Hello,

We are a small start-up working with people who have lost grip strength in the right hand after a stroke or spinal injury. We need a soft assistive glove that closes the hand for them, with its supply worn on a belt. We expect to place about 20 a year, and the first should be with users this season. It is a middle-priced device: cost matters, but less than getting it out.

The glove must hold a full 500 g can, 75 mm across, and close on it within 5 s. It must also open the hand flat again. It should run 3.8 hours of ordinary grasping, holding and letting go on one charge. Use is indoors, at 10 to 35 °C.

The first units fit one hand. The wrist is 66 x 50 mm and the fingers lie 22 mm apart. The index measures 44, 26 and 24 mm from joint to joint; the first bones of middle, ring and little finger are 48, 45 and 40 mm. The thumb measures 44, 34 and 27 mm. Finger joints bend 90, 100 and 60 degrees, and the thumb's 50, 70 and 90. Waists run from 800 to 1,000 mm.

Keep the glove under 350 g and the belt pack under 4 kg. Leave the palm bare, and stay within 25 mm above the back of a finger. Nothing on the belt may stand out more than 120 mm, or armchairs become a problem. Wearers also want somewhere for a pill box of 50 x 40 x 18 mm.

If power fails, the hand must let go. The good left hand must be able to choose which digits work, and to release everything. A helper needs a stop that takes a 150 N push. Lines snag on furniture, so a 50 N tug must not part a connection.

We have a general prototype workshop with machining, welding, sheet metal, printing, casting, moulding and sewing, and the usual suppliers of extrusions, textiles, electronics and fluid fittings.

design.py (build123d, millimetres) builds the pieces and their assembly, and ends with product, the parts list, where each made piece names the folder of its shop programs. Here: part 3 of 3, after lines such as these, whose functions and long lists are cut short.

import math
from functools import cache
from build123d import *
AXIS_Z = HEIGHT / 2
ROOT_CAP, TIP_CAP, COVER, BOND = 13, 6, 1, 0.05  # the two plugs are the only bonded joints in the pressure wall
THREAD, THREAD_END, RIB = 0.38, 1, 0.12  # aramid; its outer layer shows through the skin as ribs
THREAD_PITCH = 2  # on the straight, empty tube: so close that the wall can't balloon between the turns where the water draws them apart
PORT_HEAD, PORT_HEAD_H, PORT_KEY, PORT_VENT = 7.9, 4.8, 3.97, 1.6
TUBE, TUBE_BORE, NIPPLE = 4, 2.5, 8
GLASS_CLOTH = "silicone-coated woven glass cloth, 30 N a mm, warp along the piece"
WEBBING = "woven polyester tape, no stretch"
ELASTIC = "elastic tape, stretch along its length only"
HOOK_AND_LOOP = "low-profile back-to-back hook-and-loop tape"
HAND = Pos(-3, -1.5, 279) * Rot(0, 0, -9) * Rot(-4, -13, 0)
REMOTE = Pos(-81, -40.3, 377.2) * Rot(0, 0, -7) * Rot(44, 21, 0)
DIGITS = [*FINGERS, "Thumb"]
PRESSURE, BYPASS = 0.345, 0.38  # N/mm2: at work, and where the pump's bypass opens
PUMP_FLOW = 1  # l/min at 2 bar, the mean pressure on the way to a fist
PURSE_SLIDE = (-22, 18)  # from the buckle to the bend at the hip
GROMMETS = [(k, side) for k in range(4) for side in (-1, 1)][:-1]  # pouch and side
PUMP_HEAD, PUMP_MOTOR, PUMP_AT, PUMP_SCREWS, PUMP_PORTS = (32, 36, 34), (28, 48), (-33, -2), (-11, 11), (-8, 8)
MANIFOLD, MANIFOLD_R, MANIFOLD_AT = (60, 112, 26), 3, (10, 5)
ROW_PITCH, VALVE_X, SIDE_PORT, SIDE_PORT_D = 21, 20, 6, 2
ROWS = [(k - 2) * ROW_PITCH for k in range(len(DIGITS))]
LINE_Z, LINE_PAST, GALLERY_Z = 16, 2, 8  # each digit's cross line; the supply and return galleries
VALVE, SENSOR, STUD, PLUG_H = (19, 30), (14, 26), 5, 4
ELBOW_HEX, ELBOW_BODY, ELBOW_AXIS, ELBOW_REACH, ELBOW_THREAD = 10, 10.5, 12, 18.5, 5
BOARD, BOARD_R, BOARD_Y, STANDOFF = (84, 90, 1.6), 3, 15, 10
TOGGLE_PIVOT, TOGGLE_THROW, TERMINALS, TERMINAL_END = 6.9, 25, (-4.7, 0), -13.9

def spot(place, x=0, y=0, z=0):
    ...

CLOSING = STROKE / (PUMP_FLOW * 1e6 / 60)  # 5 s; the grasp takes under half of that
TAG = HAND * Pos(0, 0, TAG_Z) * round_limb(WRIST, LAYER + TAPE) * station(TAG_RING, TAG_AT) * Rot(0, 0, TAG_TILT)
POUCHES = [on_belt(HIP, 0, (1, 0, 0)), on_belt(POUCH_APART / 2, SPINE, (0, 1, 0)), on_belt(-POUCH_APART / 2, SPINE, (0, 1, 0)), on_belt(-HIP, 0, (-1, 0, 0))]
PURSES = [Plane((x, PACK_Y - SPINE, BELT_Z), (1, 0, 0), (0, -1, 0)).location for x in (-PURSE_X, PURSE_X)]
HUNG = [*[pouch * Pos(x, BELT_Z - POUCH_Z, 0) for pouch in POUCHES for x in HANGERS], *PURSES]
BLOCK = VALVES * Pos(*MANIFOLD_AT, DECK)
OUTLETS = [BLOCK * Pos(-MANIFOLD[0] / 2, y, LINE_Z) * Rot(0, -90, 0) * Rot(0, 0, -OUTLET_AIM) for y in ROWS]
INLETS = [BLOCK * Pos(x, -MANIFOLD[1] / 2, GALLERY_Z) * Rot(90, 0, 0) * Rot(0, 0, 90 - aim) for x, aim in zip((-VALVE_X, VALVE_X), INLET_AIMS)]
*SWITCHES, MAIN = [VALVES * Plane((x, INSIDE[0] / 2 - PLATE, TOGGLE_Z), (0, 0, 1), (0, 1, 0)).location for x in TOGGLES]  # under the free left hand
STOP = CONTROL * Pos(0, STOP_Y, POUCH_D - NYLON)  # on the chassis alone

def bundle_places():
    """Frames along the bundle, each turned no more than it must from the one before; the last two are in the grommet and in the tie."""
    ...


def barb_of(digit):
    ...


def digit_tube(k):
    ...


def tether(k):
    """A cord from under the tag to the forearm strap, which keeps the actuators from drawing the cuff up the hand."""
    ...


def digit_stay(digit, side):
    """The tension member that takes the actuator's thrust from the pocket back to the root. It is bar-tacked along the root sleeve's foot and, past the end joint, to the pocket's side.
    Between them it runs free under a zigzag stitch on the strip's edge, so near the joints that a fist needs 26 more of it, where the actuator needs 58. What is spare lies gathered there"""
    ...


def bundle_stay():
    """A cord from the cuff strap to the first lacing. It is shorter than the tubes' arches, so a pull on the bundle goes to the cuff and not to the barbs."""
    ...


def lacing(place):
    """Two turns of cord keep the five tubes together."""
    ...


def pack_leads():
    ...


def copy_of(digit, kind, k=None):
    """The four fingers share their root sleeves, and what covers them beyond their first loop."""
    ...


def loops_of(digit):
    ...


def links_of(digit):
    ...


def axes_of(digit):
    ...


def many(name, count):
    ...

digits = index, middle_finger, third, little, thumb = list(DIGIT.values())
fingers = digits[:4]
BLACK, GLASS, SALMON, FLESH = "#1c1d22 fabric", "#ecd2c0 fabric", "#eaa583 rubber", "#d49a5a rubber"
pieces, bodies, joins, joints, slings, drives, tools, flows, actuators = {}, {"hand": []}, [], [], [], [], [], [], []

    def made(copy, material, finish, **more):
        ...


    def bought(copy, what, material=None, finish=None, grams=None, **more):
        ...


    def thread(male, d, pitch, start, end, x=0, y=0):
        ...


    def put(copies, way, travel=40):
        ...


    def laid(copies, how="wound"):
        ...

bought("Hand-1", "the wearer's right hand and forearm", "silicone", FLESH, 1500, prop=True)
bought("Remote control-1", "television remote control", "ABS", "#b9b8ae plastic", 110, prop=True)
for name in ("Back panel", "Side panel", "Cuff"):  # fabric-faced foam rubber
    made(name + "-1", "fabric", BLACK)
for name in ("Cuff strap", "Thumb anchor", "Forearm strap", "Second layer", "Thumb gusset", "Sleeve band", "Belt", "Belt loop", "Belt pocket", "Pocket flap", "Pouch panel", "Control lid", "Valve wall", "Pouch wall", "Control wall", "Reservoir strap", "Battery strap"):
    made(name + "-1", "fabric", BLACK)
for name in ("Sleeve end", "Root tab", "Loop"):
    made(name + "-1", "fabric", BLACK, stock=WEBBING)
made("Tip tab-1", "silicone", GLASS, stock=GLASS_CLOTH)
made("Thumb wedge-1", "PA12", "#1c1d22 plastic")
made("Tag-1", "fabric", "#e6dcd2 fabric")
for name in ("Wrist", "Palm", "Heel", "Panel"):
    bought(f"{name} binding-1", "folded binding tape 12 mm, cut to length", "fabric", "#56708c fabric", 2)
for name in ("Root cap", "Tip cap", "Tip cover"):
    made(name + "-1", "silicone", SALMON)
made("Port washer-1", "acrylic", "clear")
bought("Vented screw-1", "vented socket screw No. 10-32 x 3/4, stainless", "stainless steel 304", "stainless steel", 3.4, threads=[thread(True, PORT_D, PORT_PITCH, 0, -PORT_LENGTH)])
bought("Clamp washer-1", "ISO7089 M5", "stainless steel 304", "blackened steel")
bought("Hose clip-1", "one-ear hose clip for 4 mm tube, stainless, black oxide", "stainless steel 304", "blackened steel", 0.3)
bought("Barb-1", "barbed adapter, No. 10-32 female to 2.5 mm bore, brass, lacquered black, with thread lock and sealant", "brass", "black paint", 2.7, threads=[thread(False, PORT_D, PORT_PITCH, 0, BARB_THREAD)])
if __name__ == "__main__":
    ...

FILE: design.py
    for n, d in enumerate(digits, 1):
        links, loops = links_of(d), loops_of(d)
        skins, patches, windings, bones = ([copy_of(d, kind, k) for k in range(3)] for kind in ("skin", "patch", "winding", "phalanx"))
        bladder, sock, sleeve, strip, divider, grip, pocket = (copy_of(d, kind) for kind in ("bladder", "root sleeve", "sleeve", "strip", "divider", "strap", "pocket"))
        root_cap, tip_cap, cover, screw, sleeve_end, band, root_tab, tip_tab = (f"{name}-{n}" for name in ("Root cap", "Tip cap", "Tip cover", "Vented screw", "Sleeve end", "Sleeve band", "Root tab", "Tip tab"))
        made(bladder, "silicone", "clear")  # 28 Shore A
        slings += [[bladder, links[0], links[3]]]
        for copy in (sleeve, divider, pocket):
            made(copy, "fabric", BLACK)
        for copy, stock in ((sock, WEBBING), (strip, ELASTIC), (grip, HOOK_AND_LOOP)):
            made(copy, "fabric", BLACK, stock=stock)
        for k, (axis, cloth) in enumerate(zip(axes_of(d), ([sleeve], [strip], [divider, pocket]))):
            made(skins[k], "silicone", SALMON)
            made(patches[k], "silicone", GLASS, stock=GLASS_CLOTH)  # the coat bonds to the tube and the glass bears the load: plain rubber sheet will not do
            bought(windings[k], f"aramid thread {THREAD} mm, wound in place at a pitch of {THREAD_PITCH} on the straight tube", "fabric", "#e6ac7c fabric", 0.3)
            bought(bones[k], "the wearer's " + bones[k].rpartition("-")[0].lower(), "silicone", FLESH, (45 if d.thumb else 14, 8, 5)[k], prop=True)
            bodies[links[k + 1]] = [bones[k], skins[k], patches[k], windings[k]]
            joins += [[skins[k], bladder, "glue"], [patches[k], bladder, "glue"], [patches[k], skins[k], "glue"], [windings[k], bladder, "tie"]]  # the adhesive soaks through the thread too
            # Water closes each joint, and the straight tube's spring takes it back to the start of its range.
            joints.append({"name": axis, "type": "hinge", "on": links[k], "moves": links[k + 1], "at": list(d.joints[k]), "axis": list(d.hinges[k]), "range": [-d.posed[k], d.ranges[k] - d.posed[k]], "flexes": skins[k]})
            slings += [[copy, links[k], links[k + 1]] for copy in (patches[k], windings[k], *cloth)]
            # The chamber's thrust is 70 N; what the rubber leaves of it returns by pocket, stays, root sleeve and sleeve end.
            # Rated is the least over the range, in the fist at working pressure; peak is the most, on the straight digit with the bypass open.
            # A digit's three bends share one chamber and one pair of valves, and curl together until each meets the object
            drives.append({"joint": axis, "by": [[root_cap, *skins][k], skins[k]], "rated": round(d.closing(k, d.ranges, PRESSURE), 2), "peak": round(d.closing(k, (0, 0, 0), BYPASS), 2), "speed": round(d.ranges[k] / CLOSING)})
        bodies[links[1]] += [bladder, sleeve, band, strip, *loops[:-1]]
        bodies[links[2]] += [loops[-1], divider, grip, pocket]
        bodies[links[3]] += [tip_cap, cover, tip_tab]
        joins += [[root_cap, screw, "overmould"], *[[a, b, "glue"] for a, b in ((root_cap, bladder), (tip_cap, bladder), (tip_cap, cover), (cover, skins[2]), (tip_tab, bladder), (tip_tab, skins[2]), *zip(skins, skins[1:]))]]  # silicone adhesive
        seat = "Thumb wedge-1" if d.thumb else "Second layer-1"
        seams = [(seat, sock), (seat, root_tab), (tip_tab, pocket), (sock, sleeve_end), (sock, sleeve), (sleeve, band), (sleeve, strip), *[(strip, loop) for loop in loops], (strip, divider), (divider, loops[-1]), (strip, grip), (divider, grip), (divider, pocket), (strip, pocket)]
        joins += [[a, b, "sew"] for a, b in seams]
        tools.append({"on": tip_cap, "at": list(spot(d.at(d.end), 0, 0, -2 * d.depths[2])), "payload_kg": 0.5 / len(digits)})  # the five hold 500 g between them
        flows.append({"of": "water", "bar": PRESSURE * 10, "in": list(spot(barb_of(d), z=NIPPLE - 1)), "out": list(spot(d.at(d.end - TIP_CAP - 3), z=AXIS_Z)), "bore": PORT_VENT})
        root, tip, above = -d.place.x_axis.direction, d.at(d.end).x_axis.direction, d.at(d.marks[3]).z_axis.direction
        # Tip plug, patches, tab, thread and skin go on while the straight tube is on a mandrel; the root plug is bonded in when that has been drawn out.
        actuators += [
            {"group": f"{d.name} port", "steps": [{"put": [screw]}, put(root_cap, root, 25), put(f"Port washer-{n}", root, 25)]},
            {"group": f"{d.name} actuator", "steps": [{"put": [bladder]}, put(tip_cap, tip, 12), put(cover, tip, 12), *[put(patches[k], -d.at(sum(d.patches[k]) / 2).z_axis.direction, 10) for k in range(3)],
                                                      put(tip_tab, tip, 12), *laid(windings), *laid(skins, "threaded"), put(f"@{d.name} port", root, 25)]},
            *([put(seat, HAND.x_axis.direction)] if d.thumb else []),
            put(f"@{d.name} actuator", above, 60), *laid([sleeve, sock, sleeve_end, root_tab, band, *loops, strip, divider, grip, pocket], "threaded"),
            *[put(f"{name}-{n}", root, 10) for name in ("Clamp washer", "Barb", "Hose clip")],
        ]
    slings += [["Thumb gusset-1", "hand", "thumb link 1"]]
    joins += [[a + "-1", b + "-1", "sew"] for a, b in (("Cuff", "Back panel"), ("Cuff", "Side panel"), ("Back panel", "Side panel"), ("Cuff", "Cuff strap"), ("Cuff", "Wrist binding"), ("Cuff", "Palm binding"), ("Cuff", "Heel binding"), ("Back panel", "Panel binding"),
                                                       ("Cuff strap", "Tag"), ("Cuff strap", "Thumb anchor"), ("Back panel", "Thumb anchor"), ("Thumb anchor", "Thumb wedge"), ("Back panel", "Second layer"), ("Side panel", "Thumb gusset"), ("Thumb strip", "Thumb gusset"))]

    for name in ("Valve carrier", "Pump carrier", "Battery carrier", "Chassis"):
        made(name + "-1", "aluminium 5052-H32", "aluminium")
    for name in ("Foam frame", "Battery pad"):
        made(name + "-1", "foam", "dark grey foam")
    made("Manifold-1", "aluminium 6061-T6", "aluminium")
    made("Control board-1", "FR4", "green")
    bought("Buckle socket-1", "side-release buckle 50 mm, acetal, black", "pom", "black plastic", 12.2)
    bought("Buckle plug-1", "side-release buckle 50 mm, acetal, black", "pom", "black plastic", 10.8)
    bought("Zip-1", "coil zip No. 5, 540 long, with slider", "fabric", "#303238 fabric", 9)
    bought("Seam tape-1", "nylon tape 22 mm, cut to length", "fabric", "#26282d fabric", 4)
    bought("Grommet-1", "rubber grommet for a 20 mm hole, 20 x 15, 1.5 mm panel", "rubber", "black rubber", 1.9)
    bought("Cable tie-1", "black UV-stabilised nylon tie, 4.8 wide, 220 N, drawn through a lug and cut flush", "pa66", "black plastic", 0.6)
    bought("Fill valve-1", "miniature solenoid valve for water 2/2, closed at rest, 12 V 1 W, 7 bar, M5 stud with face seal, plug-in lead", "stainless steel 304", "stainless steel", 42, threads=[thread(True, 5, 0.8, 0, -STUD)])
    bought("Drain valve-1", "miniature solenoid valve for water 2/2, open at rest, 12 V 1 W, 7 bar, M5 stud with face seal, plug-in lead", "stainless steel 304", "stainless steel", 42, threads=[thread(True, 5, 0.8, 0, -STUD)])
    bought("Pressure sensor-1", "pressure sensor 0 to 1 MPa gauge, 5 V 5 mA, M5 with face seal, plug-in lead", "stainless steel 304", "black plastic", 20, threads=[thread(True, 5, 0.8, 0, -STUD)])
    bought("Elbow-1", "push-in elbow M6, 4 mm tube, swivelling, 10 bar", "pbt", "black plastic", 6.6, threads=[thread(True, 6, 1, 0, -ELBOW_THREAD)])
    bought("Gallery plug-1", "socket plug M6 x 6, stainless, with thread sealant", "stainless steel 304", "stainless steel", 1.2, threads=[thread(True, 6, 1, 0, -6)])
    bought("Loom splice-1", "glue-lined heat-shrink sleeve over the soldered joints of the 26-core loom", "LDPE", "black plastic", 3)
    bought("Pump-1", f"diaphragm water pump 12 V 9 W, {PUMP_FLOW} l/min at 2 bar and 0.65 at 3.45, with a bypass set to open at {10 * BYPASS:g} bar", "pa66", "grey plastic", 220, threads=[thread(False, 3, 0.5, 0, 7, 0, y) for y in PUMP_SCREWS])
    bought("Reservoir-1", "HDPE tank 250 ml with two barbs and a cap with a membrane vent, filled with water", "HDPE", "white plastic", 295)
    bought("Battery-1", "lithium polymer battery 14.8 V 5 Ah in a hard case, with protection board, thermistor and lead", "ABS", "blue plastic", 530)
    bought("Battery fuse-1", "sealed in-line holder with a mini blade fuse 5 A", "pa66", "black plastic", 6)
    bought("Battery plug-1", "XT30 plug in its socket, 15 A", "pa66", "yellow plastic", 2)
    bought("Standoff-1", "brass pillar M3 x 10, tapped through", "brass", "brass", 1.7, threads=[thread(False, 3, 0.5, 0, STANDOFF / 2), thread(False, 3, 0.5, STANDOFF, STANDOFF / 2)])
    for name, size in (("Manifold", "ISO4762 M4x30"), ("Pump", "ISO7380 M3x8"), ("Board", "ISO7380 M3x6")):  # with thread lock, like the panel nuts
        bought(f"{name} screw-1", size)
    bought("Clinch nut-1", "CLINCH M4")
    toggle = "miniature toggle switch with an M6 x 0.75 bush, on-off, 3 A at 30 V DC"
    for name in ("Digit", "Main"):
        bought(f"{name} switch-1", toggle, "brass", "nickel", 3.1, threads=[thread(True, 6, 0.75, 0.5, 9)])
    bought("Switch lever-1", toggle, "brass", "chrome", 0.9)
    bought("Switch nut-1", "panel nut M6 x 0.75", "brass", "nickel", 0.4, threads=[thread(False, 6, 0.75, 0, 2)])
    stop = "latching mushroom stop switch for a 16 mm hole with a key notch, 1 NC, 3 A"
    bought("Stop body-1", stop, "pa6", "light grey plastic", 5, threads=[thread(True, 16, 1, -9.5, -0.5)])
    bought("Stop button-1", stop, "pa6", "red plastic", 6)
    bought("Stop nut-1", stop, "pa6", "grey plastic", 1.5, threads=[thread(False, 16, 1, -4, 0)])
    bought("Stop contacts-1", stop, "pa6", "grey plastic", 5)

    backs, lids, walls = many("Pouch panel", 4), [*many("Pouch panel", 7)[4:], "Control lid-1"], ["Valve wall-1", *many("Pouch wall", 2), "Control wall-1"]
    carriers = ["Valve carrier-1", "Pump carrier-1", "Battery carrier-1", "Chassis-1"]

    out = [p.z_axis.direction for p in POUCHES]
    up = Vector(0, 0, 1)
    toggles = list(zip([*many("Digit switch", 5), "Main switch-1"], many("Switch lever", 6), (*SWITCHES, MAIN)))

    def threaded_on(copies, place, straight_on, aslant, *then):
        """Along a toggle's bush, then along its leaning lever."""
        lever = place * Rot(0, -TOGGLE_THROW / 2, 0)
        return {"put": copies, "path": [list(way) for way in (place.z_axis.direction * straight_on, lever.z_axis.direction * aslant, *then)]}

    block = [{"put": ["Manifold-1"]}, put(many("Gallery plug", 2), up), put(many("Elbow", 5), OUTLETS[0].z_axis.direction), put(["Elbow-6", "Elbow-7"], -up),
             *[put(many(name, 5), out[0]) for name in ("Pressure sensor", "Fill valve", "Drain valve")]]
    on_carriers = [
        [put(many("Clinch nut", 4), -out[0])],
        [put("Pump-1", out[1]), put(many("Pump screw", 2), -out[1]), put("Reservoir-1", out[1]), *laid(many("Reservoir strap", 2)), put(many("Hose clip", 9)[5:], -up, 10)],
        [put("Battery pad-1", out[2]), put("Battery-1", out[2]), *laid(many("Battery strap", 2))],
        [put(["Stop body-1", "Stop button-1"], out[3]), *[{"put": [copy], "path": [list(-out[3] * 12), list(up * 45), list(out[3] * 70)]} for copy in ("Stop nut-1", "Stop contacts-1")],
         put(many("Standoff", 4), out[3]), put(many("Board screw", 4), -out[3]), put("Control board-1", out[3], 70), put(many("Board screw", 8)[4:], out[3], 70)],
    ]
    in_pouches = [
        [*[threaded_on([switch, lever], place, -10, -12, out[0] * 45) for switch, lever, place in toggles], threaded_on(many("Switch nut", 6), SWITCHES[0], 6, 20),
         {"group": "valve block", "steps": block}, put("@valve block", out[0], 80), put(many("Manifold screw", 4), out[0], 70), put("Loom splice-1", out[0])],
        [],
        [put(["Battery plug-1", "Battery fuse-1"], out[2])],
        [],
    ]
    hangers = many("Belt loop", len(HUNG))
    pack = [put(["Buckle socket-1", "Buckle plug-1"], up), *laid(["Belt-1", *hangers], "threaded"), put(many("Pocket flap", 2), (0, -1, 0)), put(many("Belt pocket", 2), -up, 70)]
    for k, (back, wall, top, held) in enumerate(zip(backs, walls, lids, carriers)):
        zipper, foam, tape = f"Zip-{k + 1}", f"Foam frame-{k + 1}", f"Seam tape-{k + 1}"
        joins += [[a, b, "sew"] for a, b in (*[(hanger, back) for hanger in hangers[2 * k : 2 * k + 2]], (back, foam), (back, tape), (tape, wall), (wall, zipper), (zipper, top))]
        joins += [[foam, held, "glue"]]  # hook tape is stuck to the carrier's back, so that it peels off the frame and lifts out once its ties are cut
        ties = [f"Cable tie-{n}" for n, (pouch, _) in enumerate(GROMMETS, 1) if pouch == k]
        joins += [[tie, held, "tie"] for tie in ties]
        pack += [put(back, out[k]), put(foam, out[k]), put(wall, out[k]), *laid([tape]),
                 *[put(f"Grommet-{n}", POUCHES[k].x_axis.direction * -side, 8) for n, (pouch, side) in enumerate(GROMMETS, 1) if pouch == k],
                 {"group": held, "steps": [{"put": [held]}, *on_carriers[k]]}, put("@" + held, out[k], 80), *in_pouches[k], *laid(ties, "tied"),
                 {"group": zipper, "steps": [{"put": [top]}, put(zipper, out[k])]}, put("@" + zipper, out[k])]  # the zip's halves are sewn to wall and lid beforehand, and zipped shut here
    joins += [[carriers[0], nut, "press"] for nut in many("Clinch nut", 4)]
    joins += [["Battery carrier-1", "Battery pad-1", "glue"]]
    joins += [["Belt-1", hanger, "sew"] for hanger in hangers[:-2]]
    joins += [[flap, copy, "sew"] for flap, *sewn in zip(many("Pocket flap", 2), many("Belt pocket", 2), hangers[-2:]) for copy in sewn]
    joins += [[strap, name + "-1", "tie"] for name in ("Reservoir", "Battery") for strap in many(name + " strap", 2)]  # hook-and-loop straps

    bodies["stop button"], bodies["remote"] = ["Stop button-1"], ["Remote control-1"]
    joints += [{"name": "stop", "type": "slide", "on": "hand", "moves": "stop button", "at": list(STOP.position), "axis": list(-out[3]), "range": [0, 4], "holds_by": ["Stop body-1", "Stop button-1"]},
               {"name": "remote", "type": "slide", "on": "hand", "moves": "remote", "at": list(REMOTE.position), "axis": list(REMOTE.z_axis.direction), "range": [0, 120], "loose": True}]
    for name, (switch, lever, place) in zip([*DIGITS, "Main"], toggles):
        bodies[f"{name.lower()} lever"] = [lever]
        joints.append({"name": f"{name.lower()} switch", "type": "hinge", "on": "hand", "moves": f"{name.lower()} lever", "at": list(spot(place, z=TOGGLE_PIVOT)), "axis": list(place.y_axis.direction),
                       "range": [0, TOGGLE_THROW], "holds_by": [switch, lever]})
    for side, hanger, *sewn in zip((-1, 1), hangers[-2:], many("Pocket flap", 2), many("Belt pocket", 2)):
        name = "left pocket" if side > 0 else "right pocket"
        bodies[name] = [hanger, *sewn]
        joints.append({"name": name, "type": "slide", "on": "hand", "moves": name, "at": list(PURSES[side > 0].position), "axis": [side, 0, 0], "range": list(PURSE_SLIDE), "holds_by": [hanger, "Belt-1"]})
    back_of_hand = HAND.x_axis.direction
    wearer = [{"put": ["Hand-1"]}, *[put(copy_of(d, "phalanx", k), d.links[k].x_axis.direction) for d in digits for k in range(3)]]
    glove = [*laid(["Cuff-1"]), put("Back panel-1", back_of_hand), *laid(["Side panel-1", "Wrist binding-1", "Palm binding-1", "Heel binding-1", "Panel binding-1", "Cuff strap-1", "Thumb anchor-1"]), put("Tag-1", TAG.z_axis.direction),
             put("Second layer-1", back_of_hand), *actuators, *laid(["Thumb gusset-1", "Forearm strap-1"])]

    def curl(group, share):
        return {axis: round((share - 1) * posed) for d in group for axis, posed in zip(axes_of(d), d.posed)}

    def flick(group, on):
        return {"move": {f"{d.name.lower()} switch": 0 if on else TOGGLE_THROW for d in group}, "seconds": 0.2}

    for k, y in enumerate(ROWS):  # through the manifold: supply to each fill valve, on to the outlet, and from each drain valve to the return
        fill, drain = (list(spot(BLOCK, x, y + SIDE_PORT, MANIFOLD[2] - 2)) for x in (-VALVE_X, VALVE_X))
        supply, back, outlet = (list(spot(place, ELBOW_REACH - 2, 0, ELBOW_AXIS)) for place in (*INLETS, OUTLETS[k]))
        ways = [(list(spot(BLOCK, VALVE_X, y, LINE_Z + 3)), outlet), *([(supply, fill), (drain, back)] if y == ROWS[-1] else [])]
        flows += [{"of": "water", "bar": PRESSURE * 10, "in": a, "out": b, "bore": SIDE_PORT_D} for a, b in ways]

    product = {
        "name": "Soft robotic assistive glove, hydraulic, with belt pack",
        "yearly": 20,
        "pieces": pieces,
        "bodies": bodies,
        "joins": joins,
        "joints": joints,
        "slings": slings,
        "drives": drives,
        "tools": tools,
        # Battery: 14.8 V 5 Ah, by a red lead with a 5 A fuse, a black lead and an XT30 plug, where it is taken out to charge, to J1, through fuse F1 (3 A) and the main switch (J2, two orange leads) to the regulators.
        # 12 V 2 A from U1, through the stop button (J3): pump 0.75 A (Q1, J4, a red and a black lead) and ten valves of 83 mA (Q2 to Q11, J5, grey loom, a red and a blue lead each).
        # 5 V 0.1 A from the controller module A1: five pressure sensors (inputs A2 to A6, J5, grey loom, three leads each) and five digit switches (inputs A0 and A1, J5, grey loom, two white leads each).
        # With the main switch off, the stop pressed or the battery flat, the pump stands, the fill valves shut and the drain valves open: the tubes spring straight and the hand lets go.
        # Input D13 senses the stop. After a stop, as after switching on, the controller waits until all five digit switches have been off.
        # Water: reservoir, pump, supply gallery, fill valve, the digit's line with its sensor, black tube, actuator; back by drain valve and return gallery.
        "cables": [*[digit_tube(k) for k in range(len(digits))], *map(lacing, [*bundle_places()[:2], *bundle_places()[4:-2:2]]), bundle_stay(), tether(0), tether(1), *pack_leads(),
                   *[digit_stay(d, side) for d in digits for side in (-1, 1)]],
        "order": [*wearer, *glove, *pack, put("Remote control-1", REMOTE.z_axis.direction, 120)],
        "show": [
            flick(digits, False), {"move": {**curl(fingers, 0.15), **curl([thumb], 0.35)}, "seconds": 1.2},
            {"move": {"remote": 120}, "seconds": 0.5},
            flick([index, thumb], True), {"move": curl([index, thumb], 1.15), "seconds": 1.5},
            flick([index, thumb], False), {"move": {**curl([index], 0.15), **curl([thumb], 0.35)}, "seconds": 1.5},
            {"move": {"remote": 0}, "seconds": 0.5},
            flick(digits, True), {"move": curl(digits, 1), "seconds": 1.2},
        ],
        "stands": False,
        "mounted": ["Hand-1", "Belt-1"],  # the wearer carries them
        "spec": {"grams": 285 + 3300, "volts": 14.8, "watts": 19, "run_hours": 3.8, "flows": flows,  # glove and pack
                 "loads": [{"in": "Manifold-1", "bar": 4}, {"on": "Stop button-1", "newtons": 150, "way": list(-out[3])}]},
    }
